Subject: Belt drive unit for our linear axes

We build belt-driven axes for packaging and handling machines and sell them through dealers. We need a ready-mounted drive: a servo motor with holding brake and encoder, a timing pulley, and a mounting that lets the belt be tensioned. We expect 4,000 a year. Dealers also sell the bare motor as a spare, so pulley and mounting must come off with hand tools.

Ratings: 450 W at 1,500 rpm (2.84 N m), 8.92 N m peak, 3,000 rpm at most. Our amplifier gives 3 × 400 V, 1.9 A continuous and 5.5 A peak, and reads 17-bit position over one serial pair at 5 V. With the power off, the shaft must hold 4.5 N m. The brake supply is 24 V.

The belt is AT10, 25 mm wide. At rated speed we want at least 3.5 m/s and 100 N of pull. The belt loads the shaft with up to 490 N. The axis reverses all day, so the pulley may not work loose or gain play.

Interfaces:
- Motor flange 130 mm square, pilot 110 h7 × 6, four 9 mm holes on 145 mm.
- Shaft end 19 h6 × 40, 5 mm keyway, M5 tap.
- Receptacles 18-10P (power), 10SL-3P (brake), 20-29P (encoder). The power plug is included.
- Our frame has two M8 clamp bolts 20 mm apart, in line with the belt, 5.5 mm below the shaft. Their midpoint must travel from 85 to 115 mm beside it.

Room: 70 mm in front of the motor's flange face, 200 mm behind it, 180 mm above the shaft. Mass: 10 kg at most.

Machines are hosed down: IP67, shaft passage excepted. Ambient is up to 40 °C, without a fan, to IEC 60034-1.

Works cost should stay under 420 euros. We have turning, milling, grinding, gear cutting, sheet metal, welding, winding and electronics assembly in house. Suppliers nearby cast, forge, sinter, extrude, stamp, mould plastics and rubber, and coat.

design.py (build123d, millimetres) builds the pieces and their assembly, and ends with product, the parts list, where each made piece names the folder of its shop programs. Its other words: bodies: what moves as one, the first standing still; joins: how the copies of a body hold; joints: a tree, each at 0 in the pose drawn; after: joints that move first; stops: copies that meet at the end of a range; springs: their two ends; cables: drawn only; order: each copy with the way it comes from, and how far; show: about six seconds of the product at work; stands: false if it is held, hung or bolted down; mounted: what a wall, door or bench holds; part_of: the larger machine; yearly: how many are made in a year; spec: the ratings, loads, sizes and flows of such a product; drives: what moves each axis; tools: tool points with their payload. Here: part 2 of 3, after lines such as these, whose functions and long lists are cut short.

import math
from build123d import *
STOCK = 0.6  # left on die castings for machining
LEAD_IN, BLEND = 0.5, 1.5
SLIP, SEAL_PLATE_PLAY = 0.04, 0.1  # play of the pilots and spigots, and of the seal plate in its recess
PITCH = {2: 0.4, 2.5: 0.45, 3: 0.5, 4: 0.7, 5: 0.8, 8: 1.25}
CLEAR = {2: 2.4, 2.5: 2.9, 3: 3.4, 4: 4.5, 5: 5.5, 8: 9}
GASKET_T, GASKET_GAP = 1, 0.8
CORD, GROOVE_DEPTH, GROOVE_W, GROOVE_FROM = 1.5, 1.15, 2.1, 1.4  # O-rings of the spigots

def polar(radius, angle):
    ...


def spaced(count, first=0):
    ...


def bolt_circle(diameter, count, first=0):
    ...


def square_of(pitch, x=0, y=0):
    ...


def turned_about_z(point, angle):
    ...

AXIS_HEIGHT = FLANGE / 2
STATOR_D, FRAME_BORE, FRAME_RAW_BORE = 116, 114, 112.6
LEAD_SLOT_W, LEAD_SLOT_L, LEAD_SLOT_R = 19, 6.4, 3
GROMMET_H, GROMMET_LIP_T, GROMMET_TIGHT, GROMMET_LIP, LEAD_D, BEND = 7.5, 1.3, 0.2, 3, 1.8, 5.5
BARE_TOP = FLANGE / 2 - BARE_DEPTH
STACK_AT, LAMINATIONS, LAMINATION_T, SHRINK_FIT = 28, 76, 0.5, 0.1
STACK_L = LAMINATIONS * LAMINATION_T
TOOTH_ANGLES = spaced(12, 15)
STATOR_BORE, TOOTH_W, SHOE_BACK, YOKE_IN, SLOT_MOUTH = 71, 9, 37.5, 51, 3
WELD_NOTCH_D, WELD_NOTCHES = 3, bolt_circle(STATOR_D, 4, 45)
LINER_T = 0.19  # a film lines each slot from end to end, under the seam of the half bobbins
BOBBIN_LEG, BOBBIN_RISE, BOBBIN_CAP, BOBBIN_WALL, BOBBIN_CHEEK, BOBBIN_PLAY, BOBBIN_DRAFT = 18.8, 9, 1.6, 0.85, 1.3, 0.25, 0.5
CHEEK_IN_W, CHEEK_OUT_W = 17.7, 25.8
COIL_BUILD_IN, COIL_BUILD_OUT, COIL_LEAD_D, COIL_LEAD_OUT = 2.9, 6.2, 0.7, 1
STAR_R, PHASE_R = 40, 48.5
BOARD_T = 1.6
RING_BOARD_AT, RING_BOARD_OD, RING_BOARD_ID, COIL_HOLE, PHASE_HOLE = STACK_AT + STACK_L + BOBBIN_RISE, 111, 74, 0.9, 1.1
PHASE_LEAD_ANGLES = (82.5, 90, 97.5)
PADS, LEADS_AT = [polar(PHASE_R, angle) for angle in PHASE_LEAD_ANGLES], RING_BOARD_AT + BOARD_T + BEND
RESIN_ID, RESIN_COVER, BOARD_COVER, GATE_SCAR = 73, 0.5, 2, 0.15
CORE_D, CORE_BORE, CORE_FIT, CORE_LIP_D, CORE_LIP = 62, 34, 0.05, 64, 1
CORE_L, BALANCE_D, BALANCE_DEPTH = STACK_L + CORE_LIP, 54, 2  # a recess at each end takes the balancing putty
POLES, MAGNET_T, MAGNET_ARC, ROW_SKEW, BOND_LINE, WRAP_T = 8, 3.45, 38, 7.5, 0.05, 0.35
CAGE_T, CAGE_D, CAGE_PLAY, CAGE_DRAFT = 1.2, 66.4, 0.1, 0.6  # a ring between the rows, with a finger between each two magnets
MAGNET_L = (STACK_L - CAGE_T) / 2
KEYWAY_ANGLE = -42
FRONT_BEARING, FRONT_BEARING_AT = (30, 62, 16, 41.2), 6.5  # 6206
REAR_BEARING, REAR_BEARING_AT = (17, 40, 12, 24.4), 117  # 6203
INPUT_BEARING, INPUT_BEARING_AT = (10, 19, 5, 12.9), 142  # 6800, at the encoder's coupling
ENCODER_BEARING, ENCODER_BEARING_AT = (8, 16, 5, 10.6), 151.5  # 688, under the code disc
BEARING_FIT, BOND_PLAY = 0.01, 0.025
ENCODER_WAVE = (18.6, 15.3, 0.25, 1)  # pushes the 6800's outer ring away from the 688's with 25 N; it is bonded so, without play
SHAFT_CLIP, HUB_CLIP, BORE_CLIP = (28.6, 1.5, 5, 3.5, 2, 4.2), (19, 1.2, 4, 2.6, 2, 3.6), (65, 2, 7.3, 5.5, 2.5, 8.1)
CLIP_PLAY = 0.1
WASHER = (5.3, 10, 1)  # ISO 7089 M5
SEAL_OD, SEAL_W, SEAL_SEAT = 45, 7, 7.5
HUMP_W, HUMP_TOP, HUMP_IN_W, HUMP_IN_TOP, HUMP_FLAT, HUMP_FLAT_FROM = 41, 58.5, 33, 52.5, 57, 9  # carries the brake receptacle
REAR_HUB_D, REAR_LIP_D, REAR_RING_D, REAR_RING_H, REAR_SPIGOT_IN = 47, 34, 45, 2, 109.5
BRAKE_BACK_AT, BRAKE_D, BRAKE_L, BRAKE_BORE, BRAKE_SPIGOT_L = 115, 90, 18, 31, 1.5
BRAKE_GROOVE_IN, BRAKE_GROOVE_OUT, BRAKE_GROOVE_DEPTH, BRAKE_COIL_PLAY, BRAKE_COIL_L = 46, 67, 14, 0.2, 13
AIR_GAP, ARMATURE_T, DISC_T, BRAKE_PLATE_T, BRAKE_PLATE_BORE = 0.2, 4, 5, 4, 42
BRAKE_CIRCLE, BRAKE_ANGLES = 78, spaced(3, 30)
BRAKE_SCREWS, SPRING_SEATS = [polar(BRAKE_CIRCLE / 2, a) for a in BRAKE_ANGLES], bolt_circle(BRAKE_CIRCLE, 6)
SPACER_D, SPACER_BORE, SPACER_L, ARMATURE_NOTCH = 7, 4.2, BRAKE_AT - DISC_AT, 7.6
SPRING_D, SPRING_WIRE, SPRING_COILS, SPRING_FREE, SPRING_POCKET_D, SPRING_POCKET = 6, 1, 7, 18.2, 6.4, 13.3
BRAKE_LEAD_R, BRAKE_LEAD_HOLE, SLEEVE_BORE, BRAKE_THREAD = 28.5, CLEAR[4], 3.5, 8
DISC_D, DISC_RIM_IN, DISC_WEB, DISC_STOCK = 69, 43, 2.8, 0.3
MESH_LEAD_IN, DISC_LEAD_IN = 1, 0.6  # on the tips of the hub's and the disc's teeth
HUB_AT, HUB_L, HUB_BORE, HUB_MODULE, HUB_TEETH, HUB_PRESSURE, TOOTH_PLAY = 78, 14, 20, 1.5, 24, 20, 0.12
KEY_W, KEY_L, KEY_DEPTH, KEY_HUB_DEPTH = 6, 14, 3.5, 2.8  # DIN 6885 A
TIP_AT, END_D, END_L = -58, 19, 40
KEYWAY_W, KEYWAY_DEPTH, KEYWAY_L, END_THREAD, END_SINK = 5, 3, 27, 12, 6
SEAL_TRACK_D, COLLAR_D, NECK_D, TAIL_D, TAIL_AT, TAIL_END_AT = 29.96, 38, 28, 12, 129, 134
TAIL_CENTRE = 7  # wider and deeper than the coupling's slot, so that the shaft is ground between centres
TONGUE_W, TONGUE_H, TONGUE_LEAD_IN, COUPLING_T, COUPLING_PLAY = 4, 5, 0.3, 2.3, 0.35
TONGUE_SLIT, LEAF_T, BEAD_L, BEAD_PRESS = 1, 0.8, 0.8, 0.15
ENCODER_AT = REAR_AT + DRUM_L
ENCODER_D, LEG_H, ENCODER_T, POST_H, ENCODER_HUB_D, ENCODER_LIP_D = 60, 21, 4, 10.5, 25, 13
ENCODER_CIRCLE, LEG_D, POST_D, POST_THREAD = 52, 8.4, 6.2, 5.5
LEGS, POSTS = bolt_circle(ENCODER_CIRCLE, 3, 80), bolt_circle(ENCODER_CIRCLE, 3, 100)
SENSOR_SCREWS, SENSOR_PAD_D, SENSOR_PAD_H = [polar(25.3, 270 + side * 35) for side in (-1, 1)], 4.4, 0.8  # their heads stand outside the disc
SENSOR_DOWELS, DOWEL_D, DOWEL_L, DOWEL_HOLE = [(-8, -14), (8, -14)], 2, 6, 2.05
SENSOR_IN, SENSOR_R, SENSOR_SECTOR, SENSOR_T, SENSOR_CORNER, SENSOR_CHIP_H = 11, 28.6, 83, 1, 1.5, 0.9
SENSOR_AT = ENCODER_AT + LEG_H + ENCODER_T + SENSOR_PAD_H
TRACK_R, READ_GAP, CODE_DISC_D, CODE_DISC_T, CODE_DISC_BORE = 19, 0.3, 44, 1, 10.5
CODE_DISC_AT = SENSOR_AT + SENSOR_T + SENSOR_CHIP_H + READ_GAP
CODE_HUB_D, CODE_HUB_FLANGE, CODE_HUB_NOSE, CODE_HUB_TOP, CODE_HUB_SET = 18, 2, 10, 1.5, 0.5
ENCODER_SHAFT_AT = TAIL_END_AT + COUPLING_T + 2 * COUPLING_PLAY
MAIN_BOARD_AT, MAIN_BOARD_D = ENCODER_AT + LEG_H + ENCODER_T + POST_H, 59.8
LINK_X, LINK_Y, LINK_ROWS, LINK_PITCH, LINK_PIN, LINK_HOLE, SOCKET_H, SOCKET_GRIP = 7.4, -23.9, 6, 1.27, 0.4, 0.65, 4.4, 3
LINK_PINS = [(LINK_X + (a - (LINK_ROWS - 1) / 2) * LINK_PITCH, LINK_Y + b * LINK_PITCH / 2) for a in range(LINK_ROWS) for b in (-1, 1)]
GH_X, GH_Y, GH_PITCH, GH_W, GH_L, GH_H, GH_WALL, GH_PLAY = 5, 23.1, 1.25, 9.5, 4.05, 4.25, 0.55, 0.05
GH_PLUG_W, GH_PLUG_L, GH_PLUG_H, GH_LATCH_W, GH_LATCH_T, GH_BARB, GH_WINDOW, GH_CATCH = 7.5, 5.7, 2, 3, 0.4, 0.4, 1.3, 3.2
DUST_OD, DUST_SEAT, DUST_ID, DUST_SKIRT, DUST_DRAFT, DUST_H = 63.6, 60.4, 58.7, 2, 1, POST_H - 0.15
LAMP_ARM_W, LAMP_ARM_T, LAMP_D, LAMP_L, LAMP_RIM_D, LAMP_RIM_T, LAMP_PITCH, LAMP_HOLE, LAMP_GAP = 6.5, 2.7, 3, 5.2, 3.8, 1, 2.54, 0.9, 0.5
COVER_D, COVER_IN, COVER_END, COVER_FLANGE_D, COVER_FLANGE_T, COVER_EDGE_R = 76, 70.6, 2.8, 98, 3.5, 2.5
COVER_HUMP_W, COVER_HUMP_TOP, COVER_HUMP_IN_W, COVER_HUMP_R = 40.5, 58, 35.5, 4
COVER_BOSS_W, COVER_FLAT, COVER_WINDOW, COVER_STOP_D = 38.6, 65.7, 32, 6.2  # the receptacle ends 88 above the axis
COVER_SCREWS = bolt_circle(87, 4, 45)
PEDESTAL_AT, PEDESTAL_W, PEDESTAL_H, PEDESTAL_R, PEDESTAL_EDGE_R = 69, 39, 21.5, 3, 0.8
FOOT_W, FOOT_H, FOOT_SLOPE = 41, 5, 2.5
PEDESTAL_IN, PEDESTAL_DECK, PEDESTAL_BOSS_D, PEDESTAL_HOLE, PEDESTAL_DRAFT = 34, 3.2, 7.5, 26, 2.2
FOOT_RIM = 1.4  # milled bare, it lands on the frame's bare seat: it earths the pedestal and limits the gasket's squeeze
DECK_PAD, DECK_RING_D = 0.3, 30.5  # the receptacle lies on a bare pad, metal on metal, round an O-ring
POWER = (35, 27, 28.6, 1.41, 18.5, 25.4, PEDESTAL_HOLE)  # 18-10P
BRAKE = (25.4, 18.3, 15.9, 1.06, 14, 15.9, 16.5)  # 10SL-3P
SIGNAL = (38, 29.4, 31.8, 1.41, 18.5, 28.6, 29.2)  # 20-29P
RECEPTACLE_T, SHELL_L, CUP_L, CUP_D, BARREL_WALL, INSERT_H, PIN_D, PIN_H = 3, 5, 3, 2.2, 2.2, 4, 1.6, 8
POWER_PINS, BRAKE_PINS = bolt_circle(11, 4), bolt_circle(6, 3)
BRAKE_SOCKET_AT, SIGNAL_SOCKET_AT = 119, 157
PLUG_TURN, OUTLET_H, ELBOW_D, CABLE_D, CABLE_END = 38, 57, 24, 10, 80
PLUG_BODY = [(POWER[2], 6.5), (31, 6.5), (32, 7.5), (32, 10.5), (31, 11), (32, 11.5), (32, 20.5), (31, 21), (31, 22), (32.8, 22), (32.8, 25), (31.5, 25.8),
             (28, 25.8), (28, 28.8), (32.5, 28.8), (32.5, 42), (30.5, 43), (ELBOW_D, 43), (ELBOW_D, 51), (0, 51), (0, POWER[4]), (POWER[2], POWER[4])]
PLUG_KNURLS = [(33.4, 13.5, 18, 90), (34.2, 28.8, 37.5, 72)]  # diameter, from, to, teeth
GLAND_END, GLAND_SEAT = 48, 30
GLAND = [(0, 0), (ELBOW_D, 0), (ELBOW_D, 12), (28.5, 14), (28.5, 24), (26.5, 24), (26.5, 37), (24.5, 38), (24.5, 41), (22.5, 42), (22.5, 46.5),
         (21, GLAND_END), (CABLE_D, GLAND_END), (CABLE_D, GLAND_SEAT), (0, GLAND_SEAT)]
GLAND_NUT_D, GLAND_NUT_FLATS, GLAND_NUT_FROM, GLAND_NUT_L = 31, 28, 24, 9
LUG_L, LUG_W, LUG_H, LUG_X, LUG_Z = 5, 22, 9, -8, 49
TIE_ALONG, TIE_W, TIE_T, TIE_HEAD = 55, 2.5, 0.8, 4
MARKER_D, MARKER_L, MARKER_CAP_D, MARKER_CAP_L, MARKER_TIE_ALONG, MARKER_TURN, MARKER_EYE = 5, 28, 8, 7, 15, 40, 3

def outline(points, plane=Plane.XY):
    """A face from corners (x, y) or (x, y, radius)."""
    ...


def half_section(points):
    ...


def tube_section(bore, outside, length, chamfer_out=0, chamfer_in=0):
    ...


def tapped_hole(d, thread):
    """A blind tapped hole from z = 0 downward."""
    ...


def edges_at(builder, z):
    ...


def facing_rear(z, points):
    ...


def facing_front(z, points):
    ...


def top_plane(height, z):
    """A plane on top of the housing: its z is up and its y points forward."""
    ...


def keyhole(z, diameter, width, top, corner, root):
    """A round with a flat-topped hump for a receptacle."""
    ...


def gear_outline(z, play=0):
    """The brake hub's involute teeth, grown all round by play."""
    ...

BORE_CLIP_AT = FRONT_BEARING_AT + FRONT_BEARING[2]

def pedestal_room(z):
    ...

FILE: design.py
def pedestal_casting():
    standing = dict(align=(Align.CENTER, Align.CENTER, Align.MIN), mode=Mode.SUBTRACT)
    top = PEDESTAL_H - DECK_PAD
    with BuildPart() as casting:
        for z, width in ((0, FOOT_W), (FOOT_H, FOOT_W - 0.4), (FOOT_H + FOOT_SLOPE, PEDESTAL_W), (top, PEDESTAL_W - 0.6)):
            with BuildSketch(Plane.XY.offset(z)):
                RectangleRounded(width, width, PEDESTAL_R + (width - PEDESTAL_W) / 2)
        loft(ruled=True)
        fillet(edges_at(casting, top), PEDESTAL_EDGE_R)
        with BuildSketch(Plane.XY.offset(top)):
            RectangleRounded(POWER[0], POWER[0], PEDESTAL_R)
        extrude(amount=DECK_PAD + STOCK, taper=3)
        with BuildSketch():
            RectangleRounded(FOOT_W, FOOT_W, PEDESTAL_R + 1)
            RectangleRounded(FOOT_W - 2 * FOOT_RIM, FOOT_W - 2 * FOOT_RIM, PEDESTAL_R + 1 - FOOT_RIM, mode=Mode.SUBTRACT)
        extrude(amount=-GASKET_GAP - STOCK)
        loft([pedestal_room(0), pedestal_room(PEDESTAL_H - PEDESTAL_DECK)], ruled=True, mode=Mode.SUBTRACT)
        fillet(edges_at(casting, PEDESTAL_H - PEDESTAL_DECK), 0.8)
        with Locations((0, 0, PEDESTAL_H - PEDESTAL_DECK)):
            Cone(PEDESTAL_HOLE / 2 + 0.3, PEDESTAL_HOLE / 2, PEDESTAL_DECK + STOCK, **standing)
        with Locations(*square_of(POWER[1])):
            Cone(CLEAR[3] / 2 + 0.7, CLEAR[3] / 2 - 0.1, PEDESTAL_H + STOCK, **standing)
    return casting.part


def make_pedestal():
    with BuildPart() as pedestal:
        add(pedestal_casting())
        split(bisect_by=Plane.XY.offset(-GASKET_GAP), keep=Keep.TOP)
        split(bisect_by=Plane.XY.offset(PEDESTAL_H), keep=Keep.BOTTOM)
        with BuildSketch(Plane.XY.offset(PEDESTAL_H)):
            Circle((DECK_RING_D + GROOVE_W) / 2)
            Circle((DECK_RING_D - GROOVE_W) / 2, mode=Mode.SUBTRACT)
        extrude(amount=-GROOVE_DEPTH, mode=Mode.SUBTRACT)
    return pedestal.part


# Gaskets
PEDESTAL_GASKET_W, PEDESTAL_WINDOW, PEDESTAL_WINDOW_CORNER = FOOT_W - 2 * FOOT_RIM - 0.6, 33, 8.5
COVER_GASKET_BAND, COVER_GASKET_EYE = 3, 11  # a narrow band, which the cover's four screws can squeeze, with an eye round each stop


def make_pedestal_gasket():
    with BuildPart() as gasket:
        with BuildSketch():
            RectangleRounded(PEDESTAL_GASKET_W, PEDESTAL_GASKET_W, PEDESTAL_R)
            RectangleRounded(PEDESTAL_WINDOW, PEDESTAL_WINDOW - 2 * PEDESTAL_WINDOW_CORNER + 3, 1, mode=Mode.SUBTRACT)
            RectangleRounded(PEDESTAL_WINDOW - 2 * PEDESTAL_WINDOW_CORNER + 3, PEDESTAL_WINDOW, 1, mode=Mode.SUBTRACT)
            with Locations(*square_of(POWER[1])):
                Circle(CLEAR[3] / 2, mode=Mode.SUBTRACT)
        extrude(amount=GASKET_T)
    return gasket.part


def make_cover_gasket():
    with BuildSketch() as window:
        add(keyhole(0, COVER_FLANGE_D - 2 * COVER_GASKET_BAND, HUMP_IN_W, HUMP_FLAT - COVER_GASKET_BAND, 1, 5))
        with Locations(*COVER_SCREWS):
            Circle(COVER_GASKET_EYE / 2, mode=Mode.SUBTRACT)
        fillet([corner for place in COVER_SCREWS for corner in window.vertices().sort_by_distance((*place, 0))[:2]], 1)
    with BuildPart() as gasket:
        with BuildSketch():
            add(keyhole(0, COVER_FLANGE_D, COVER_HUMP_W - 1.5, HUMP_FLAT, 2, 2))
            add(window.sketch, mode=Mode.SUBTRACT)
            with Locations(*COVER_SCREWS):
                Circle(COVER_STOP_D / 2 + 0.3, mode=Mode.SUBTRACT)
        extrude(amount=GASKET_T)
    return gasket.part


def make_lead_grommet():
    """Plugs the frame's slot and grips the three phase leads; z = 0 lies on the frame's bare seat."""
    with BuildPart() as grommet:
        with BuildSketch():
            RectangleRounded(LEAD_SLOT_W + GROMMET_TIGHT, LEAD_SLOT_L + GROMMET_TIGHT, LEAD_SLOT_R + GROMMET_TIGHT / 2)
        extrude(amount=-GROMMET_H)
        with BuildSketch():
            with Locations((0, GROMMET_LIP / 2)):
                RectangleRounded(LEAD_SLOT_W - 1, LEAD_SLOT_L + GROMMET_LIP - 1, LEAD_SLOT_R - 0.5)
        extrude(amount=GROMMET_LIP_T)
        with Locations(*facing_rear(GROMMET_LIP_T, [(x, 0) for x, _ in PADS])):
            Hole((LEAD_D - GROMMET_TIGHT) / 2)
    return grommet.part


def receptacle_gasket(size):
    with BuildPart() as gasket:
        with BuildSketch():
            RectangleRounded(size[0], size[0], PEDESTAL_R)
            Circle(size[6] / 2, mode=Mode.SUBTRACT)
            with Locations(*square_of(size[1])):
                Circle(CLEAR[3] / 2, mode=Mode.SUBTRACT)
        extrude(amount=GASKET_T)
    return gasket.part


# Stator
def stator_slot(mouth_from, lining=0):
    """Corners of the slot that lies along x, from a radius inside the bore; lining takes its walls inward."""
    half, shoe, flank, yoke = 180 / len(TOOTH_ANGLES), SHOE_BACK + lining, TOOTH_W / 2 + lining, YOKE_IN - lining
    beside_tooth = lambda along, across: turned_about_z((along, -across), half)
    c, s = polar(1, half)
    shoe_tip = ((shoe - SLOT_MOUTH / 2 * s) / c, SLOT_MOUTH / 2)
    side = [(mouth_from, SLOT_MOUTH / 2), shoe_tip, beside_tooth(shoe, flank), beside_tooth(yoke, flank)]
    return [(x, -y) for x, y in side] + [(yoke / c, 0)] + side[::-1]


def make_slot_liner():
    with BuildPart() as liner:
        extrude(outline(stator_slot(0)[1:-1] + stator_slot(0, LINER_T)[-2:0:-1]), STACK_L, dir=(0, 0, 1))
    return liner.part


def make_lamination():
    with BuildPart() as lamination:
        with BuildSketch():
            Circle((STATOR_D + SHRINK_FIT) / 2)
            Circle(STATOR_BORE / 2, mode=Mode.SUBTRACT)
            with PolarLocations(0, len(TOOTH_ANGLES)):
                Polygon(*stator_slot(STATOR_BORE / 2 - 2), align=None, mode=Mode.SUBTRACT)
            with Locations(*WELD_NOTCHES):
                Circle(WELD_NOTCH_D / 2, mode=Mode.SUBTRACT)
        extrude(amount=LAMINATION_T)
    return lamination.part


BOBBIN_IN, BOBBIN_OUT = SHOE_BACK + BOBBIN_PLAY, YOKE_IN - BOBBIN_PLAY
BOBBIN_SLOT = TOOTH_W + 2 * BOBBIN_PLAY + 2 * BOBBIN_LEG * math.tan(math.radians(BOBBIN_DRAFT))
BOBBIN_W = BOBBIN_SLOT + 2 * BOBBIN_WALL
CHEEKS = [(BOBBIN_IN + BOBBIN_CHEEK / 2, CHEEK_IN_W), (BOBBIN_OUT - BOBBIN_CHEEK / 2, CHEEK_OUT_W)]
COIL_IN, COIL_OUT, COIL_WINDOW = BOBBIN_IN + BOBBIN_CHEEK, BOBBIN_OUT - BOBBIN_CHEEK, STACK_L + 2 * BOBBIN_CAP


def make_tooth_insulator():
    """Half a bobbin; x runs out along the tooth, and z = 0 lies on the end of the stack."""
    mouth = Plane.XY.offset(-BOBBIN_LEG)
    with BuildPart() as bobbin:
        top = BOBBIN_W / 2 - (BOBBIN_LEG + BOBBIN_CAP) * math.tan(math.radians(BOBBIN_DRAFT))
        saddle = [(BOBBIN_W / 2, -BOBBIN_LEG), (top, BOBBIN_CAP, BOBBIN_CAP), (-top, BOBBIN_CAP, BOBBIN_CAP), (-BOBBIN_W / 2, -BOBBIN_LEG)]
        extrude(outline(saddle, Plane.YZ.offset(CHEEKS[0][0])), CHEEKS[1][0] - CHEEKS[0][0], dir=(1, 0, 0))
        with BuildSketch(mouth):
            for x, width in CHEEKS:
                with Locations((x, 0)):
                    Rectangle(BOBBIN_CHEEK, width)
        extrude(amount=BOBBIN_LEG + BOBBIN_RISE, taper=BOBBIN_DRAFT)
        with BuildSketch(mouth):
            with Locations((STAR_R, 0)):
                Rectangle(STATOR_BORE / 2, BOBBIN_SLOT)
        extrude(amount=BOBBIN_LEG, taper=BOBBIN_DRAFT, mode=Mode.SUBTRACT)
    return bobbin.part


def make_coil():
    """With its two ends; z = 0 lies at the middle of the stack."""
    with BuildPart() as coil:
        for x, build in ((COIL_IN, COIL_BUILD_IN), (COIL_OUT, COIL_BUILD_OUT)):
            with BuildSketch(Plane.YZ.offset(x)):
                RectangleRounded(BOBBIN_W + 2 * build, COIL_WINDOW + 2 * build, BOBBIN_CAP + build)
        loft()
        with Locations((STAR_R, 0, COIL_WINDOW / 2), (PHASE_R, 0, COIL_WINDOW / 2)):
            Cylinder(COIL_LEAD_D / 2, BOBBIN_RISE - BOBBIN_CAP + BOARD_T + COIL_LEAD_OUT, align=(Align.CENTER, Align.CENTER, Align.MIN))
        with BuildSketch(Plane.YZ.offset(COIL_IN)):
            RectangleRounded(BOBBIN_W, COIL_WINDOW, BOBBIN_CAP)
        extrude(amount=COIL_OUT - COIL_IN, mode=Mode.SUBTRACT)
    return coil.part


def wound_tooth():
    """The room that a coil and its two half bobbins take; their seam is left to the resin."""
    with BuildPart() as tooth:
        with BuildSketch(Plane.YZ.offset(COIL_IN)):
            RectangleRounded(BOBBIN_W, COIL_WINDOW, BOBBIN_CAP)
        extrude(amount=COIL_OUT - COIL_IN)
        for x, width in CHEEKS:
            with Locations((x, 0)):
                Box(BOBBIN_CHEEK, width + 2 * GATE_SCAR, STACK_L + 2 * BOBBIN_RISE)
        Box(STATOR_D, STATOR_D, STACK_L - 2 * BOBBIN_LEG, mode=Mode.SUBTRACT)
        add(make_coil())
    return tooth.part


def make_potting():
    """Resin, cast in vacuum round the coils, over the connection board and out to the frame: it keeps brake dust from all that is live,
    and holds the stack when the warm frame eases its grip. z = 0 lies at the middle of the stack."""
    end = STACK_L / 2 + BOBBIN_RISE
    with BuildPart() as resin:
        with BuildSketch():
            with PolarLocations(0, len(TOOTH_ANGLES)):
                Polygon(*stator_slot(RESIN_ID / 2, LINER_T), align=None)
        extrude(amount=STACK_L / 2, both=True)
        for first, last, wall in ((-end - RESIN_COVER, -STACK_L / 2, STATOR_D), (STACK_L / 2, end + BOARD_T + BOARD_COVER, FRAME_BORE)):
            revolve(half_section([(RESIN_ID, first), (wall, first), (wall, last), (RESIN_ID, last)]), Axis.Z)
        with PolarLocations(0, len(TOOTH_ANGLES), TOOTH_ANGLES[0]):
            add(wound_tooth(), mode=Mode.SUBTRACT)
        with BuildSketch(Plane.XY.offset(end)):
            Circle(RING_BOARD_OD / 2)
            Circle(RING_BOARD_ID / 2, mode=Mode.SUBTRACT)
        extrude(amount=BOARD_T, mode=Mode.SUBTRACT)
        for x, y in PADS:
            with BuildSketch(Plane.XY.offset(end + BOARD_T)):
                with Locations((x, y)):
                    Circle(LEAD_D / 2)
            revolve(axis=Axis((x, y + BEND, end + BOARD_T), (-1, 0, 0)), revolution_arc=90, mode=Mode.SUBTRACT)
    return resin.part


def make_connection_board():
    with BuildPart() as board:
        with BuildSketch():
            Circle(RING_BOARD_OD / 2)
            Circle(RING_BOARD_ID / 2, mode=Mode.SUBTRACT)
            with Locations(*[polar(r, a) for r in (STAR_R, PHASE_R) for a in TOOTH_ANGLES]):
                Circle(COIL_HOLE / 2, mode=Mode.SUBTRACT)
            with Locations(*[polar(PHASE_R, a) for a in PHASE_LEAD_ANGLES]):
                Circle(PHASE_HOLE / 2, mode=Mode.SUBTRACT)
        extrude(amount=BOARD_T)
    return board.part


# Rotor; z of the shaft is the station
def shaft_step(d, z, way):
    """A chamfered start of a seat; way is +1 if the seat runs on to the rear."""
    return [(d - 2 * LEAD_IN, z), (d, z + way * LEAD_IN)]


SHAFT_CLIP_SLOT, HUB_CLIP_SLOT = SHAFT_CLIP[1] + CLIP_PLAY, HUB_CLIP[1] + CLIP_PLAY
FRONT_JOURNAL, REAR_JOURNAL, CORE_SEAT, HUB_SEAT = FRONT_BEARING[0] + BEARING_FIT, REAR_BEARING[0] + BEARING_FIT, CORE_BORE + CORE_FIT, HUB_BORE - SLIP / 2
CORE_SEAT_AT, CORE_SEAT_END = STACK_AT + BALANCE_DEPTH, STACK_AT + CORE_L - BALANCE_DEPTH
SHAFT_FRONT = [*shaft_step(END_D, TIP_AT, 1), (END_D, TIP_AT + END_L), (SEAL_TRACK_D - 2, TIP_AT + END_L), (SEAL_TRACK_D, TIP_AT + END_L + 2.5),
               (SEAL_TRACK_D, FRONT_BEARING_AT - SHAFT_CLIP[1] / 2), (FRONT_JOURNAL, FRONT_BEARING_AT - SHAFT_CLIP[1] / 2), (FRONT_JOURNAL, BORE_CLIP_AT),
               (COLLAR_D, BORE_CLIP_AT), (COLLAR_D, CORE_SEAT_AT)]
SHAFT_REAR = [*shaft_step(TAIL_D, TAIL_END_AT, -1), (TAIL_D, TAIL_AT), *shaft_step(REAR_JOURNAL, TAIL_AT, -1), (REAR_JOURNAL, REAR_BEARING_AT),
              (HUB_SEAT - 0.4, REAR_BEARING_AT), (HUB_SEAT, REAR_BEARING_AT - 0.2), (HUB_SEAT, HUB_AT), *shaft_step(NECK_D, HUB_AT, -1), (NECK_D, CORE_SEAT_END),
              *shaft_step(CORE_SEAT, CORE_SEAT_END, -1), (CORE_SEAT, CORE_SEAT_AT)]


def make_shaft():
    with BuildPart() as shaft:
        revolve(half_section([(0, TIP_AT), *SHAFT_FRONT, *SHAFT_REAR[::-1], (0, TAIL_END_AT)]), Axis.Z)
        for clip, z, width in ((SHAFT_CLIP, FRONT_BEARING_AT - SHAFT_CLIP_SLOT, SHAFT_CLIP_SLOT), (HUB_CLIP, HUB_AT + HUB_L, HUB_CLIP_SLOT)):
            revolve(half_section([(clip[0], z), (COLLAR_D, z), (COLLAR_D, z + width), (clip[0], z + width)]), Axis.Z, mode=Mode.SUBTRACT)
        with Locations(*facing_front(TIP_AT, [(0, 0)])):
            add(tapped_hole(5, END_THREAD), mode=Mode.SUBTRACT)
        for centre, z, way in ((END_SINK, TIP_AT, 1), (TAIL_CENTRE, TAIL_END_AT, -1)):
            revolve(half_section([(0, z), (centre, z), (0, z + way * centre / 2 / math.tan(math.radians(30)))]), Axis.Z, mode=Mode.SUBTRACT)
        with BuildSketch(Plane.YZ.offset(END_D / 2 - KEYWAY_DEPTH)):
            with Locations((0, TIP_AT)):
                SlotOverall(2 * KEYWAY_L, KEYWAY_W, rotation=90)
        extrude(amount=KEYWAY_DEPTH, mode=Mode.SUBTRACT)
        with BuildSketch(Plane.YZ.offset(HUB_BORE / 2 - KEY_DEPTH)):
            with Locations((0, HUB_AT + HUB_L / 2)):
                SlotOverall(KEY_L, KEY_W, rotation=90)
        extrude(amount=KEY_DEPTH, mode=Mode.SUBTRACT)
        with Locations((0, 0, TAIL_END_AT)):
            Box(2 * TAIL_D, TONGUE_W, 2 * TONGUE_H, mode=Mode.SUBTRACT)
    return shaft.part


CORE_OUTSIDE = [(CORE_D - 2 * LEAD_IN, 0), (CORE_D, LEAD_IN), (CORE_D, STACK_L), (CORE_LIP_D, STACK_L), (CORE_LIP_D, CORE_L)]
CORE_RECESS = [(BALANCE_D, 0), (BALANCE_D, BALANCE_DEPTH), (CORE_BORE + 2 * LEAD_IN, BALANCE_DEPTH), (CORE_BORE, BALANCE_DEPTH + LEAD_IN)]
CORE_REAR_RECESS = [(d, CORE_L - z) for d, z in CORE_RECESS]


def make_rotor_core():
    with BuildPart() as core:
        revolve(half_section(CORE_OUTSIDE + CORE_REAR_RECESS + CORE_RECESS[::-1]), Axis.Z)
    return core.part


CAGE_BORE = CORE_D + 2 * CAGE_PLAY


def make_magnet_cage():
    """Its fingers give each magnet its pitch and each row its skew; the rear ones stop on the core's lip. z = 0 lies at the ring's front."""
    half_gap = (360 / POLES - MAGNET_ARC) / 2
    with BuildPart() as cage:
        with BuildSketch():
            Circle(CAGE_D / 2)
            Circle(CAGE_BORE / 2, mode=Mode.SUBTRACT)
        extrude(amount=CAGE_T, taper=CAGE_DRAFT)
        for length, way, skew in ((MAGNET_L, -1, 0), (CAGE_T + MAGNET_L, 1, ROW_SKEW)):
            with BuildSketch():
                with PolarLocations(CAGE_BORE / 2, POLES, skew - half_gap):
                    Rectangle(2 * (CAGE_D - CORE_D), math.radians(half_gap) * CAGE_BORE - 2 * CAGE_PLAY)
                Circle(CAGE_D / 2, mode=Mode.INTERSECT)
                Circle(CAGE_BORE / 2, mode=Mode.SUBTRACT)
            extrude(amount=length, dir=(0, 0, way), taper=CAGE_DRAFT)
    return cage.part


MAGNET_IN = CORE_D + 2 * BOND_LINE
MAGNET_OUT = MAGNET_IN + 2 * MAGNET_T


def make_magnet():
    with BuildPart() as magnet:
        revolve(half_section(tube_section(MAGNET_IN, MAGNET_OUT, MAGNET_L)), Axis.Z, MAGNET_ARC)
    return magnet.part


def make_magnet_wrap():
    with BuildPart() as wrap:
        revolve(half_section(tube_section(MAGNET_OUT + BOND_LINE, MAGNET_OUT + 2 * WRAP_T, STACK_L)), Axis.Z)
    return wrap.part


# Brake
BRAKE_SPIGOT_D = REAR_BEARING[1] - SLIP
BRAKE_BACK = [(BRAKE_SPIGOT_D - LEAD_IN, BRAKE_L + BRAKE_SPIGOT_L), (BRAKE_SPIGOT_D, BRAKE_L + BRAKE_SPIGOT_L - LEAD_IN / 2), (BRAKE_SPIGOT_D, BRAKE_L),
              (BRAKE_D - 2 * LEAD_IN, BRAKE_L), (BRAKE_D, BRAKE_L - LEAD_IN), (BRAKE_D, 0)]


def make_brake_body():
    with BuildPart() as body:
        revolve(half_section([*BRAKE_BACK, (BRAKE_BORE, 0), (BRAKE_BORE, BRAKE_L + BRAKE_SPIGOT_L)]), Axis.Z)
        revolve(half_section(tube_section(BRAKE_GROOVE_IN, BRAKE_GROOVE_OUT, BRAKE_GROOVE_DEPTH)), Axis.Z, mode=Mode.SUBTRACT)
        with Locations(*facing_front(0, SPRING_SEATS)):
            Hole(SPRING_POCKET_D / 2, SPRING_POCKET)
        with Locations(*facing_front(0, BRAKE_SCREWS), *facing_rear(BRAKE_L, BRAKE_SCREWS)):
            CounterBoreHole((4 - PITCH[4]) / 2, 4 / 2, BRAKE_THREAD, BRAKE_L / 2)  # drilled through, and tapped M4 from both faces
        with Locations(*facing_front(0, [(0, BRAKE_LEAD_R)])):
            Hole(BRAKE_LEAD_HOLE / 2)
    return body.part


def make_brake_coil():
    with BuildPart() as coil:
        revolve(half_section(tube_section(BRAKE_GROOVE_IN + BRAKE_COIL_PLAY, BRAKE_GROOVE_OUT - BRAKE_COIL_PLAY, BRAKE_COIL_L, LEAD_IN, LEAD_IN)), Axis.Z)
    return coil.part


def make_lead_sleeve():
    with BuildPart() as sleeve:
        revolve(half_section(tube_section(SLEEVE_BORE, BRAKE_LEAD_HOLE - 0.1, BRAKE_L - BRAKE_GROOVE_DEPTH + 1)), Axis.Z)
    return sleeve.part


def make_brake_armature():
    with BuildPart() as armature:
        with BuildSketch():
            Circle(BRAKE_D / 2)
            Circle(BRAKE_BORE / 2, mode=Mode.SUBTRACT)
            with PolarLocations(BRAKE_D / 2, len(BRAKE_ANGLES), BRAKE_ANGLES[0]):
                SlotCenterToCenter(BRAKE_D - BRAKE_CIRCLE, ARMATURE_NOTCH, mode=Mode.SUBTRACT)
        extrude(amount=ARMATURE_T)
    return armature.part


def make_brake_plate():
    with BuildPart() as plate:
        with BuildSketch():
            Circle(BRAKE_D / 2)
            Circle(BRAKE_PLATE_BORE / 2, mode=Mode.SUBTRACT)
            with Locations(*BRAKE_SCREWS):
                Circle(CLEAR[4] / 2, mode=Mode.SUBTRACT)
        extrude(amount=BRAKE_PLATE_T)
    return plate.part


def brake_disc_blank(stock):
    """As moulded, with this stock on each friction face; z = 0 lies in the middle of its thickness."""
    rise = DISC_T / 2 + stock
    face = [(DISC_RIM_IN - 2, DISC_WEB / 2), (DISC_RIM_IN, DISC_T / 2), (DISC_RIM_IN + stock, rise), (DISC_D - 0.16 * rise, rise)]
    with BuildPart() as disc:
        revolve(half_section([(0, DISC_WEB / 2), *face, (DISC_D, 0), *[(d, -z) for d, z in reversed(face)], (0, -DISC_WEB / 2)]), Axis.Z)
        extrude(gear_outline(-DISC_T / 2, TOOTH_PLAY), DISC_T, dir=(0, 0, 1), mode=Mode.SUBTRACT)
        tips = HUB_MODULE * (HUB_TEETH - 2.5) + 6 * TOOTH_PLAY
        for side in (-1, 1):
            mouth, foot = side * DISC_WEB / 2, side * (DISC_WEB / 2 - DISC_LEAD_IN)
            revolve(half_section([(0, mouth), (tips + 2 * MESH_LEAD_IN, mouth), (tips - 0.1, foot), (0, foot)]), Axis.Z, mode=Mode.SUBTRACT)
    return disc.part


def make_brake_disc():
    """Both faces are turned, since its thickness sets the air gap."""
    with BuildPart() as disc:
        add(brake_disc_blank(DISC_STOCK))
        Cylinder(DISC_D, DISC_T, mode=Mode.INTERSECT)
    return disc.part


def make_brake_hub():
    with BuildPart() as hub:
        extrude(gear_outline(0), HUB_L, dir=(0, 0, 1))
        revolve(half_section(tube_section(HUB_BORE, HUB_MODULE * (HUB_TEETH + 2) + 0.01, HUB_L, MESH_LEAD_IN, LEAD_IN)), Axis.Z, mode=Mode.INTERSECT)
        Box(HUB_BORE / 2 + KEY_HUB_DEPTH, KEY_W, HUB_L, align=(Align.MIN, Align.CENTER, Align.MIN), mode=Mode.SUBTRACT)
    return hub.part


def make_brake_spacer():
    with BuildPart() as spacer:
        revolve(half_section(tube_section(SPACER_BORE, SPACER_D, SPACER_L, 0.2)), Axis.Z)
    return spacer.part


def make_brake_spring():
    with BuildPart() as spring:
        revolve(half_section(tube_section(SPRING_D - 2 * SPRING_WIRE, SPRING_D, SPRING_POCKET + AIR_GAP)), Axis.Z)
    return spring.part


# Encoder
ENCODER_TOP = LEG_H + ENCODER_T
ENCODER_MOUTH, ENCODER_STEP = INPUT_BEARING_AT - ENCODER_AT - LEAD_IN, INPUT_BEARING_AT + INPUT_BEARING[2] + ENCODER_WAVE[3] - ENCODER_AT
ENCODER_SEAT_END = ENCODER_BEARING_AT + ENCODER_BEARING[2] - ENCODER_AT
INPUT_SEAT_D, ENCODER_SEAT_D = INPUT_BEARING[1] + BOND_PLAY, ENCODER_BEARING[1] + BOND_PLAY
ENCODER_BORE = [(INPUT_SEAT_D + LEAD_IN, ENCODER_MOUTH), (INPUT_SEAT_D, ENCODER_MOUTH + LEAD_IN / 2), (INPUT_SEAT_D, ENCODER_STEP),
                (ENCODER_SEAT_D + LEAD_IN, ENCODER_STEP), (ENCODER_SEAT_D, ENCODER_STEP + LEAD_IN / 2), (ENCODER_SEAT_D, ENCODER_SEAT_END),
                (ENCODER_LIP_D, ENCODER_SEAT_END), (ENCODER_LIP_D, ENCODER_TOP)]
ENCODER_FEET = [(ENCODER_D + 4, 0), (REAR_RING_D, 0), (REAR_RING_D, REAR_RING_H + LEAD_IN), (REAR_RING_D - 4, REAR_RING_H + LEAD_IN)]


def encoder_housing_casting():
    standing = dict(align=(Align.CENTER, Align.CENTER, Align.MIN))
    front, rear = INPUT_BEARING[1], ENCODER_BEARING[1]
    core = [(rear - 2.2 * STOCK, ENCODER_SEAT_END - STOCK), (rear - STOCK, ENCODER_STEP - STOCK), (front - 2 * STOCK, ENCODER_STEP - STOCK), (front - STOCK, ENCODER_MOUTH)]
    with BuildPart() as casting:
        revolve(half_section([(ENCODER_HUB_D - 1, ENCODER_MOUTH), (ENCODER_HUB_D, LEG_H, 1), (ENCODER_D + 2 * STOCK, LEG_H), (ENCODER_D + STOCK, ENCODER_TOP),
                              (ENCODER_LIP_D - 2 * STOCK, ENCODER_TOP), (ENCODER_LIP_D - STOCK, ENCODER_SEAT_END - STOCK), *core]), Axis.Z)
        with Locations(*facing_rear(-STOCK, LEGS)):
            Cone(LEG_D / 2 - 0.1, LEG_D / 2 + 0.4, LEG_H + STOCK, **standing)
        with Locations(*facing_rear(ENCODER_TOP, POSTS)):
            Cone(POST_D / 2, POST_D / 2 - 0.35, POST_H + STOCK, **standing)
        with Locations(*facing_rear(ENCODER_TOP, SENSOR_SCREWS + SENSOR_DOWELS)):
            Cone(SENSOR_PAD_D / 2 + 0.3, SENSOR_PAD_D / 2, SENSOR_PAD_H + STOCK, **standing)
    return casting.part

def make_encoder_housing():
    with BuildPart() as housing:
        add(encoder_housing_casting())
        revolve(half_section([*ENCODER_FEET, (REAR_RING_D - 4, -2 * STOCK), (ENCODER_D + 4, -2 * STOCK)]), Axis.Z, mode=Mode.SUBTRACT)
        revolve(half_section([(0, ENCODER_MOUTH), *ENCODER_BORE, (0, ENCODER_TOP)]), Axis.Z, mode=Mode.SUBTRACT)
        revolve(half_section([(ENCODER_D, LEG_H - DUST_SKIRT), (ENCODER_D + 4, LEG_H - DUST_SKIRT), (ENCODER_D + 4, ENCODER_TOP), (ENCODER_D, ENCODER_TOP)]), Axis.Z, mode=Mode.SUBTRACT)
        split(bisect_by=Plane.XY.offset(ENCODER_TOP + POST_H), keep=Keep.BOTTOM)
        with Locations(*facing_rear(ENCODER_TOP, LEGS)):
            Hole(CLEAR[3] / 2)
        with Locations(*facing_rear(ENCODER_TOP + POST_H, POSTS)):
            add(tapped_hole(2.5, POST_THREAD), mode=Mode.SUBTRACT)
        with Locations(*facing_rear(ENCODER_TOP + SENSOR_PAD_H, SENSOR_SCREWS + SENSOR_DOWELS)):
            Cylinder(SENSOR_PAD_D / 2 + 0.3, STOCK, align=(Align.CENTER, Align.CENTER, Align.MIN), mode=Mode.SUBTRACT)
            Hole(DOWEL_D / 2)  # two tapped M2, two reamed
    return housing.part


INPUT_JOURNAL, ENCODER_COLLAR = INPUT_BEARING[0] - BOND_PLAY, INPUT_BEARING_AT - ENCODER_SHAFT_AT
ENCODER_JOURNAL, ENCODER_SHOULDER = ENCODER_BEARING[0] - BOND_PLAY, ENCODER_BEARING_AT - ENCODER_SHAFT_AT
CODE_HUB_AT = ENCODER_BEARING_AT + ENCODER_BEARING[2] + CODE_HUB_SET
CODE_HUB_SEAT = CODE_DISC_AT - BOND_LINE - CODE_HUB_AT
CODE_HUB_L, CODE_HUB_BORE = CODE_HUB_SEAT + CODE_HUB_TOP, ENCODER_BEARING[0]
ENCODER_SHAFT_L = CODE_HUB_AT + CODE_HUB_L - ENCODER_SHAFT_AT
ENCODER_SHAFT = [*shaft_step(ENCODER_JOURNAL, ENCODER_SHAFT_L, -1), (ENCODER_JOURNAL, ENCODER_SHOULDER), (INPUT_JOURNAL - LEAD_IN, ENCODER_SHOULDER),
                 (INPUT_JOURNAL, ENCODER_SHOULDER - LEAD_IN / 2), (INPUT_JOURNAL, ENCODER_COLLAR), (TAIL_D, ENCODER_COLLAR), (TAIL_D, 0)]
CODE_HUB = [(CODE_HUB_NOSE, CODE_HUB_L), (CODE_HUB_NOSE, CODE_HUB_SEAT), (CODE_HUB_D, CODE_HUB_SEAT), (CODE_HUB_D, CODE_HUB_SEAT - CODE_HUB_FLANGE),
            (CODE_HUB_NOSE, CODE_HUB_SEAT - CODE_HUB_FLANGE), (CODE_HUB_NOSE, 0)]


def make_encoder_shaft():
    with BuildPart() as shaft:
        revolve(half_section([(0, ENCODER_SHAFT_L), *ENCODER_SHAFT, (0, 0)]), Axis.Z)
        Box(TONGUE_W, 2 * TAIL_D, 2 * TONGUE_H, mode=Mode.SUBTRACT)
    return shaft.part


def make_code_disc_hub():
    with BuildPart() as hub:
        revolve(half_section([*CODE_HUB, (CODE_HUB_BORE, 0), (CODE_HUB_BORE, CODE_HUB_L)]), Axis.Z)
    return hub.part


def make_code_disc():
    with BuildPart() as disc:
        revolve(half_section(tube_section(CODE_DISC_BORE, CODE_DISC_D, CODE_DISC_T)), Axis.Z)
    return disc.part


TONGUE_FLANK, TONGUE_BEAD, LEAF_BACK = -TONGUE_W / 2, TONGUE_W / 2 + BEAD_PRESS, TONGUE_SLIT + LEAF_T


def make_coupling():
    """The leaves are drawn free: their beads stand into the slots' walls."""
    tongue = [(TONGUE_FLANK, 0), (TONGUE_FLANK, TONGUE_H - TONGUE_LEAD_IN), (TONGUE_FLANK + TONGUE_LEAD_IN, TONGUE_H), (0, TONGUE_H), (0, 0)]
    leaf = [(TONGUE_SLIT, 0), (TONGUE_SLIT, TONGUE_H), (TONGUE_BEAD - TONGUE_LEAD_IN, TONGUE_H), (TONGUE_BEAD, TONGUE_H - TONGUE_LEAD_IN),
            (TONGUE_BEAD, TONGUE_H - BEAD_L), (LEAF_BACK, TONGUE_H - BEAD_L), (LEAF_BACK, 0)]
    with BuildPart() as cross:
        with BuildSketch():
            Circle(TAIL_D / 2)
        extrude(amount=COUPLING_T)
        for section in (tongue, leaf):
            extrude(outline([(-y, -z) for y, z in section], Plane.YZ), TAIL_D, both=True)
            extrude(outline([(-x, COUPLING_T + z) for x, z in section], Plane.XZ), TAIL_D, both=True)
        Cylinder(TAIL_D / 2, 2 * TAIL_D, mode=Mode.INTERSECT)
    return cross.part


def make_dust_ring():
    """z = 0 lies on the encoder housing; the arm holds the lamp over the code track."""
    lean = lambda length: 2 * length * math.tan(math.radians(DUST_DRAFT))
    top = POST_H + BOARD_T
    with BuildPart() as ring:
        revolve(half_section([(DUST_OD, top), (DUST_OD - lean(top + DUST_SKIRT), -DUST_SKIRT), (DUST_SEAT + lean(DUST_SKIRT), -DUST_SKIRT), (DUST_SEAT, 0),
                              (DUST_ID + lean(DUST_H), 0), (DUST_ID, DUST_H), (DUST_SEAT, DUST_H), (DUST_SEAT + lean(BOARD_T), top)]), Axis.Z)
        with BuildSketch(Plane.XY.offset(DUST_H)):
            with Locations((0, -DUST_SEAT / 2)):
                SlotCenterToCenter(DUST_SEAT - 2 * TRACK_R, LAMP_ARM_W, rotation=90)
            Circle(DUST_SEAT / 2, mode=Mode.INTERSECT)
        extrude(amount=-LAMP_ARM_T)
        with Locations((0, -TRACK_R, DUST_H)):
            CounterBoreHole(LAMP_D / 2 + 0.2, LAMP_RIM_D / 2 + 0.2, LAMP_GAP + LAMP_RIM_T)
    return ring.part


def make_sensor_board():
    """A sector between two posts of the housing."""
    with BuildPart() as board:
        with BuildSketch() as sector:
            Circle(SENSOR_R)
            Polygon((0, 0), *[polar(2 * SENSOR_R, 270 + side * SENSOR_SECTOR / 2) for side in (-1, 1)], align=None, mode=Mode.INTERSECT)
            Rectangle(2 * SENSOR_R, 2 * SENSOR_IN, mode=Mode.SUBTRACT)
            fillet(sector.vertices(), SENSOR_CORNER)
            with Locations(*SENSOR_SCREWS):
                Circle(2.2 / 2, mode=Mode.SUBTRACT)
            with Locations(*SENSOR_DOWELS):
                Circle(DOWEL_HOLE / 2, mode=Mode.SUBTRACT)
            with Locations(*LINK_PINS):
                Circle(LINK_HOLE / 2, mode=Mode.SUBTRACT)
        extrude(amount=SENSOR_T)
    return board.part


LAMP_LEADS = [(side * LAMP_PITCH / 2, -TRACK_R) for side in (-1, 1)]


def make_main_board():
    with BuildPart() as board:
        with BuildSketch():
            Circle(MAIN_BOARD_D / 2)
            for holes, d in ((POSTS, 2.7), (LINK_PINS, LINK_HOLE), (LAMP_LEADS, LAMP_HOLE)):
                with Locations(*holes):
                    Circle(d / 2, mode=Mode.SUBTRACT)
        extrude(amount=BOARD_T)
    return board.part


def make_link_header():
    """z = 0 lies under the sensor board."""
    mouth = MAIN_BOARD_AT - SOCKET_H - SENSOR_AT
    standing = dict(align=(Align.CENTER, Align.CENTER, Align.MIN))
    with BuildPart() as header:
        with Locations((LINK_X, LINK_Y, SENSOR_T)):
            Box(LINK_ROWS * LINK_PITCH, 2 * LINK_PITCH, mouth - SENSOR_T - LEAD_IN, **standing)
        with Locations(*LINK_PINS):
            Box(LINK_PIN, LINK_PIN, mouth + SOCKET_GRIP, **standing)
    return header.part


def make_link_socket():
    """z = 0 lies under the main board."""
    standing = dict(align=(Align.CENTER, Align.CENTER, Align.MIN))
    with BuildPart() as socket:
        with Locations((LINK_X, LINK_Y, -SOCKET_H)):
            Box(LINK_ROWS * LINK_PITCH, 3, SOCKET_H, **standing)
        with Locations(*facing_rear(-SOCKET_H, LINK_PINS)):
            Box(LINK_PIN, LINK_PIN, SOCKET_GRIP + LEAD_IN, mode=Mode.SUBTRACT, **standing)
        with Locations(*LINK_PINS):
            Box(LINK_PIN, LINK_PIN, BOARD_T + COIL_LEAD_OUT, **standing)
    return socket.part


def make_encoder_socket():
    """z = 0 lies on the main board, and y runs from the back to the mouth; its contacts are left out"""
    corner = dict(align=(Align.CENTER, Align.MIN, Align.MIN))
    with BuildPart() as socket:
        Box(GH_W, GH_L, GH_H, **corner)
        with Locations((0, GH_WALL, GH_WALL)):
            Box(GH_PLUG_W + 2 * GH_PLAY, GH_L, GH_H - 2 * GH_WALL, mode=Mode.SUBTRACT, **corner)
        with Locations((0, GH_CATCH - GH_WINDOW, GH_WALL)):
            Box(GH_LATCH_W + 4 * GH_PLAY, GH_WINDOW, GH_H, mode=Mode.SUBTRACT, **corner)
    return socket.part


def make_encoder_plug():
    """As it sits in its socket, with the latch's barb in the window."""
    nose, end, floor, roof = GH_WALL, GH_WALL + GH_PLUG_L, GH_WALL + GH_PLAY, GH_H - GH_WALL - GH_PLAY
    catch, root = GH_CATCH - GH_PLAY, nose + GH_WALL
    latch = [(nose, floor), (nose, roof), (catch - 2.5 * GH_BARB, roof), (catch, roof + GH_BARB), (catch, roof), (end, roof), (end, roof - GH_LATCH_T),
             (root, roof - GH_LATCH_T), (root, floor)]
    with BuildPart() as plug:
        with Locations((0, nose, floor)):
            Box(GH_PLUG_W, GH_PLUG_L, roof - floor, align=(Align.CENTER, Align.MIN, Align.MIN))
        with Locations((0, nose, floor + GH_PLUG_H)):
            Box(GH_LATCH_W + 1, GH_PLUG_L, GH_H, align=(Align.CENTER, Align.MIN, Align.MIN), mode=Mode.SUBTRACT)
        extrude(outline(latch, Plane.YZ), GH_LATCH_W / 2, both=True)
    return plug.part


def make_lamp():
    with BuildPart() as lamp:
        revolve(half_section([(0, 0), (LAMP_RIM_D, 0), (LAMP_RIM_D, -LAMP_RIM_T), (LAMP_D, -LAMP_RIM_T), (LAMP_D, -LAMP_L, LAMP_D / 2 - 0.1), (0, -LAMP_L)]), Axis.Z)
        with GridLocations(LAMP_PITCH, 0, 2, 1):
            Box(0.5, 0.5, LAMP_GAP + BOARD_T + COIL_LEAD_OUT, align=(Align.CENTER, Align.CENTER, Align.MIN))
    return lamp.part


# Connectors and cable
def receptacle(size, pins):
    """z = 0 lies under the flange."""
    flange, pitch, thread, _, barrel, shell, _ = size
    mouth, floor = RECEPTACLE_T + barrel, RECEPTACLE_T + INSERT_H
    with BuildPart() as socket:
        with BuildSketch():
            RectangleRounded(flange, flange, PEDESTAL_R)
            with Locations(*square_of(pitch)):
                Circle(3.2 / 2, mode=Mode.SUBTRACT)
        extrude(amount=RECEPTACLE_T)
        revolve(half_section([(0, -SHELL_L), (shell, -SHELL_L), (shell, RECEPTACLE_T), (thread - 2, RECEPTACLE_T), (thread - 2, floor), (thread, floor + 1), (thread, mouth - 1), (thread - 2, mouth),
                              (thread - 2 * BARREL_WALL, mouth), (thread - 2 * BARREL_WALL, floor), (0, floor)]), Axis.Z)
        with Locations(*facing_rear(floor, pins)):
            Cylinder(PIN_D / 2, PIN_H, align=(Align.CENTER, Align.CENTER, Align.MIN))
        with Locations(*facing_rear(-SHELL_L, pins)):
            Cylinder(CUP_D / 2, CUP_L, align=(Align.CENTER, Align.CENTER, Align.MAX))
    return socket.part


OUTLET = Plane((0, 0, OUTLET_H), x_dir=(0, 1, 0), z_dir=(1, 0, 0))


def make_power_plug():
    with BuildPart() as plug:
        revolve(half_section(PLUG_BODY), Axis.Z)
        for diameter, first, last, teeth in PLUG_KNURLS:
            with BuildSketch(Plane.XY.offset(first)):
                Polygon(*[polar(diameter / 2 - 0.4 * (k % 2), angle) for k, angle in enumerate(spaced(2 * teeth))], align=None)
                Circle(diameter / 2 - 2, mode=Mode.SUBTRACT)
            extrude(amount=last - first)
        revolve(half_section([(0, OUTLET_H - ELBOW_D / 2), (ELBOW_D + 1, OUTLET_H - ELBOW_D / 2 + 6), (ELBOW_D + 1, OUTLET_H + ELBOW_D / 2 + 0.3, ELBOW_D / 2), (0, OUTLET_H + ELBOW_D / 2 + 0.3)]), Axis.Z)
        revolve(OUTLET * half_section(GLAND), Axis(OUTLET.origin, OUTLET.z_dir))
        with BuildSketch(OUTLET.offset(GLAND_NUT_FROM)):
            RegularPolygon(GLAND_NUT_FLATS / 2, 6, major_radius=False, rotation=30)
            Circle(GLAND_NUT_D / 2, mode=Mode.INTERSECT)
            Circle(CABLE_D, mode=Mode.SUBTRACT)
        extrude(amount=GLAND_NUT_L)
        with Locations((LUG_X, 0, LUG_Z)):
            Box(LUG_L, LUG_W, LUG_H)
        with BuildSketch(Plane.XY.offset(POWER[4])):  # the insert with its four sockets
            Circle(POWER[2] / 2 - BARREL_WALL - 0.1)
            with Locations(*[turned_about_z(pin, -PLUG_TURN) for pin in POWER_PINS]):
                Circle(PIN_D / 2, mode=Mode.SUBTRACT)
        extrude(amount=INSERT_H + LEAD_IN - POWER[4])
    return plug.part


def make_power_cable():
    with BuildPart() as cable:
        revolve(half_section([(0, 0), (CABLE_D, 0), (CABLE_D, CABLE_END - GLAND_SEAT, 0.8), (0, CABLE_END - GLAND_SEAT)]), Axis.Z)
        with Locations(*facing_rear(CABLE_END - GLAND_SEAT, bolt_circle(3.6, 4))):
            Hole(1.1, LEAD_IN)  # the four cut cores
    return cable.part


def cable_tie(bundle, eye=None):
    """eye: the size of a marker's eye that the strap takes in."""
    with BuildPart() as tie:
        with BuildSketch() as inside:
            Circle(bundle / 2)
            if eye:
                with Locations(polar((bundle + eye) / 2, MARKER_TURN)):
                    Circle(eye / 2)
                rise = math.degrees(math.acos((bundle - eye) / (bundle + eye)))
                flanks = [(Vector(polar(bundle / 2, a)), Vector(polar((bundle + eye) / 2, MARKER_TURN)) + polar(eye / 2, a)) for a in (MARKER_TURN - rise, MARKER_TURN + rise)]
                Polygon(*flanks[0], *flanks[1][::-1], align=None)
        extrude(offset(inside.sketch, TIE_T, mode=Mode.PRIVATE), TIE_W)
        with Locations((0, -bundle / 2 - 0.1, TIE_W / 2)):
            Box(TIE_HEAD, TIE_HEAD - 1, TIE_HEAD, align=(Align.CENTER, Align.MAX, Align.CENTER))
        extrude(inside.sketch, TIE_W, mode=Mode.SUBTRACT)
    return tie.part


MARKER_ON_TIE = Pos(*polar((CABLE_D + MARKER_CAP_D) / 2 + 0.1, MARKER_TURN), TIE_W / 2) * Rot(0, 90 - PLUG_TURN, 0) * Pos(0, 0, -MARKER_CAP_L / 2)


def make_cable_marker():
    with BuildPart() as marker:
        revolve(half_section([(0, 0), (MARKER_CAP_D, 0, 1.5), (MARKER_CAP_D, MARKER_CAP_L, 1), (MARKER_D, MARKER_CAP_L), (MARKER_D, MARKER_L),
                              (MARKER_D - 1.2, MARKER_L), (MARKER_D - 1.2, MARKER_CAP_L), (0, MARKER_CAP_L)]), Axis.Z)
        with Locations(MARKER_ON_TIE.inverse()):
            add(cable_tie(CABLE_D, MARKER_EYE), mode=Mode.SUBTRACT)
            Cylinder(CABLE_D / 2, MARKER_L, mode=Mode.SUBTRACT)
    return marker.part


# Standard parts
def socket_screw(d, length):
    head, key = {3: (5.5, 2.5), 4: (7, 3), 5: (8.5, 4), 8: (13, 6)}[d]
    tip = 0.12 * d if d < 6 else 0.6
    with BuildPart() as screw:
        revolve(half_section([(0, -length), (d - 2 * tip, -length), (d, tip - length), (d, 0), (head, 0), (head, 0.9 * d), (0.9 * head, d), (0, d)]), Axis.Z)
        with BuildSketch(Plane.XY.offset(d)):
            RegularPolygon(key / 2, 6, major_radius=False)
        extrude(amount=-0.55 * d, mode=Mode.SUBTRACT)
    return screw.part


def pan_screw(d, length):
    head, high = {2: (4, 1.6), 2.5: (5, 2.1), 3: (5.6, 2.4), 4: (8, 3.1)}[d]
    with BuildPart() as screw:
        revolve(half_section([(0, -length), (0.76 * d, -length), (d, 0.12 * d - length), (d, 0), (head, 0), (head, high, 0.55 * high), (0, high)]), Axis.Z)
        with BuildSketch(Plane.XY.offset(high)):
            Rectangle(head / 2, d / 5)
            Rectangle(d / 5, head / 2)
        extrude(amount=-0.55 * high, mode=Mode.SUBTRACT)
    return screw.part


def bearing_ring(size, inner):
    # balls, cage and seals are part of the outer ring
    bore, outside, width, shoulder = size
    with BuildPart() as ring:
        revolve(half_section(tube_section(bore, shoulder, width, 0, 0.3) if inner else tube_section(shoulder + 0.45, outside, width, 0.3)), Axis.Z)
    return ring.part


def make_shaft_seal():
    r, room, w = SEAL_TRACK_D / 2, (SEAL_OD - SEAL_TRACK_D) / 2, SEAL_W
    ring = [(0.93, 0), (1, 0.1), (1, 0.9), (0.93, 1), (0.76, 1), (0.72, 0.95), (0.72, 0.28)]
    lip = [(0.3, 0.28), (0.25, 0.42), (0.36, 0.6), (0.36, 0.88), (0.23, 0.95), (0, 0.72), (0.2, 0.3), (0, 0.2), (0.25, 0.12), (0.45, 0.12), (0.5, 0)]
    with BuildPart() as seal:
        revolve(outline([(r + a * room, b * w) for a, b in ring] + [(r + a * w, b * w) for a, b in lip], Plane.XZ), Axis.Z)
    return seal.part


def wave_washer(size):
    outside, inside, thickness, height = size
    wave = (height - thickness) / 2
    rim = lambda d: Edge.make_spline([(*polar(d / 2, a), wave + polar(wave, 3 * a)[0]) for a in spaced(36)], periodic=True)
    with BuildPart() as washer:
        extrude(Face.make_surface_from_curves(rim(inside), rim(outside)), amount=thickness, dir=(0, 0, 1))
    return washer.part


def make_dowel():
    with BuildPart() as dowel:
        Cylinder(DOWEL_D / 2, DOWEL_L, align=(Align.CENTER, Align.CENTER, Align.MIN))
        chamfer(dowel.edges().filter_by(GeomType.CIRCLE), 0.2)
    return dowel.part


def circlip(size, way):
    """way is 1 on a shaft and -1 in a bore."""
    groove, thickness, lug, back, hole, gap = size
    seat, eye = groove / 2, groove / 2 + way * (lug - hole)
    eyes = [polar(eye, -90 + side * math.degrees(math.asin((gap / 2 + hole) / eye))) for side in (-1, 1)]
    with BuildPart() as ring:
        with BuildSketch():
            with Locations((0, 0.2 * back * (way > 0))):
                Circle(seat + 0.8 * back * (way > 0))
            with Locations((0, -0.2 * back * (way < 0))):
                Circle(seat - 0.8 * back * (way < 0), mode=Mode.SUBTRACT)
            with Locations(*eyes):
                Circle(0.98 * hole)
                Circle(hole / 2, mode=Mode.SUBTRACT)
            Rectangle(gap, groove, align=(Align.CENTER, Align.MAX), mode=Mode.SUBTRACT)
        extrude(amount=thickness)
    return ring.part


def o_ring(spigot):
    with BuildPart() as ring:
        Torus((spigot - CORD) / 2, CORD / 2)
    return ring.part


def make_hub_key():
    with BuildPart() as key:
        with BuildSketch():
            SlotOverall(KEY_L, KEY_W)
        extrude(amount=KEY_W)
        chamfer(key.faces().filter_by(Axis.Z).edges(), 0.3)
    return key.part


def make_body_washer():
    with BuildPart() as washer:
        revolve(half_section(tube_section(*WASHER)), Axis.Z)
    return washer.part


TAG_D, TAG_HOLE, TAG_T, TAG_BARREL, TAG_BARREL_L, TAG_L = 8, 4.3, 1, 3.4, 4, 9
LOCK_WASHER = (4.1, 7.6, 0.9)  # DIN 127 B, M4, pressed flat
SERRATED_M3, SERRATED_M4, SERRATIONS = (3.2, 6, 0.4), (4.3, 8, 0.5), 9  # DIN 6798 A, pressed flat


def make_earth_washer():
    with BuildPart() as washer:
        revolve(half_section(tube_section(*LOCK_WASHER)), Axis.Z, 350)
    return washer.part


def serrated_washer(size):
    with BuildPart() as washer:
        revolve(half_section(tube_section(*size)), Axis.Z)
        with PolarLocations(size[1] / 2, SERRATIONS):
            Box((size[1] - size[0]) / 2, size[2] / 2, 2 * size[2], mode=Mode.SUBTRACT)
    return washer.part


def make_earth_tag():
    with BuildPart() as tag:
        with BuildSketch():
            Circle(TAG_D / 2)
            Rectangle(TAG_L - TAG_BARREL_L + LEAD_IN, TAG_BARREL - 1, align=(Align.MIN, Align.CENTER))
            Circle(TAG_HOLE / 2, mode=Mode.SUBTRACT)
        extrude(amount=TAG_T)
        with BuildSketch(Plane.YZ.offset(TAG_L)):
            with Locations((0, TAG_BARREL / 2)):
                Circle(TAG_BARREL / 2)
                Circle(LEAD_D / 2, mode=Mode.SUBTRACT)
        extrude(amount=-TAG_BARREL_L)
    return tag.part


# Places
MOTOR = Plane((0, 0, AXIS_HEIGHT), x_dir=(-1, 0, 0), z_dir=(0, 1, 0)).location
HEAD_FORWARD = Rot(180, 0, 0)
PEDESTAL_TOP = BARE_TOP + GASKET_GAP + PEDESTAL_H
SQUEEZE = (GASKET_T - GASKET_GAP) / 2


def at(station, x=0, y=0, turn=0):
    return MOTOR * Rot(0, 0, turn) * Pos(x, y, station)


def on_rotor(station, x=0, y=0, turn=0):
    return at(station, x, y, KEYWAY_ANGLE + turn)


def on_top(height, station, x=0, y=0):
    return MOTOR * top_plane(height, station).location * Pos(x, y, 0)


PLUG = on_top(PEDESTAL_TOP + RECEPTACLE_T, PEDESTAL_AT) * Rot(0, 0, 90 + PLUG_TURN)
CABLE = PLUG * OUTLET.location
MARKER = CABLE * Pos(0, 0, TIE_ALONG) * MARKER_ON_TIE
SOCKETS = [(POWER, PEDESTAL_TOP, PEDESTAL_AT), (BRAKE, HUMP_FLAT + GASKET_GAP, BRAKE_SOCKET_AT), (SIGNAL, COVER_FLAT + GASKET_GAP, SIGNAL_SOCKET_AT)]
MAGNET_PLACES = [on_rotor(STACK_AT + row * (STACK_L - MAGNET_L), turn=angle + row * ROW_SKEW) for row in (0, 1) for angle in spaced(POLES)]
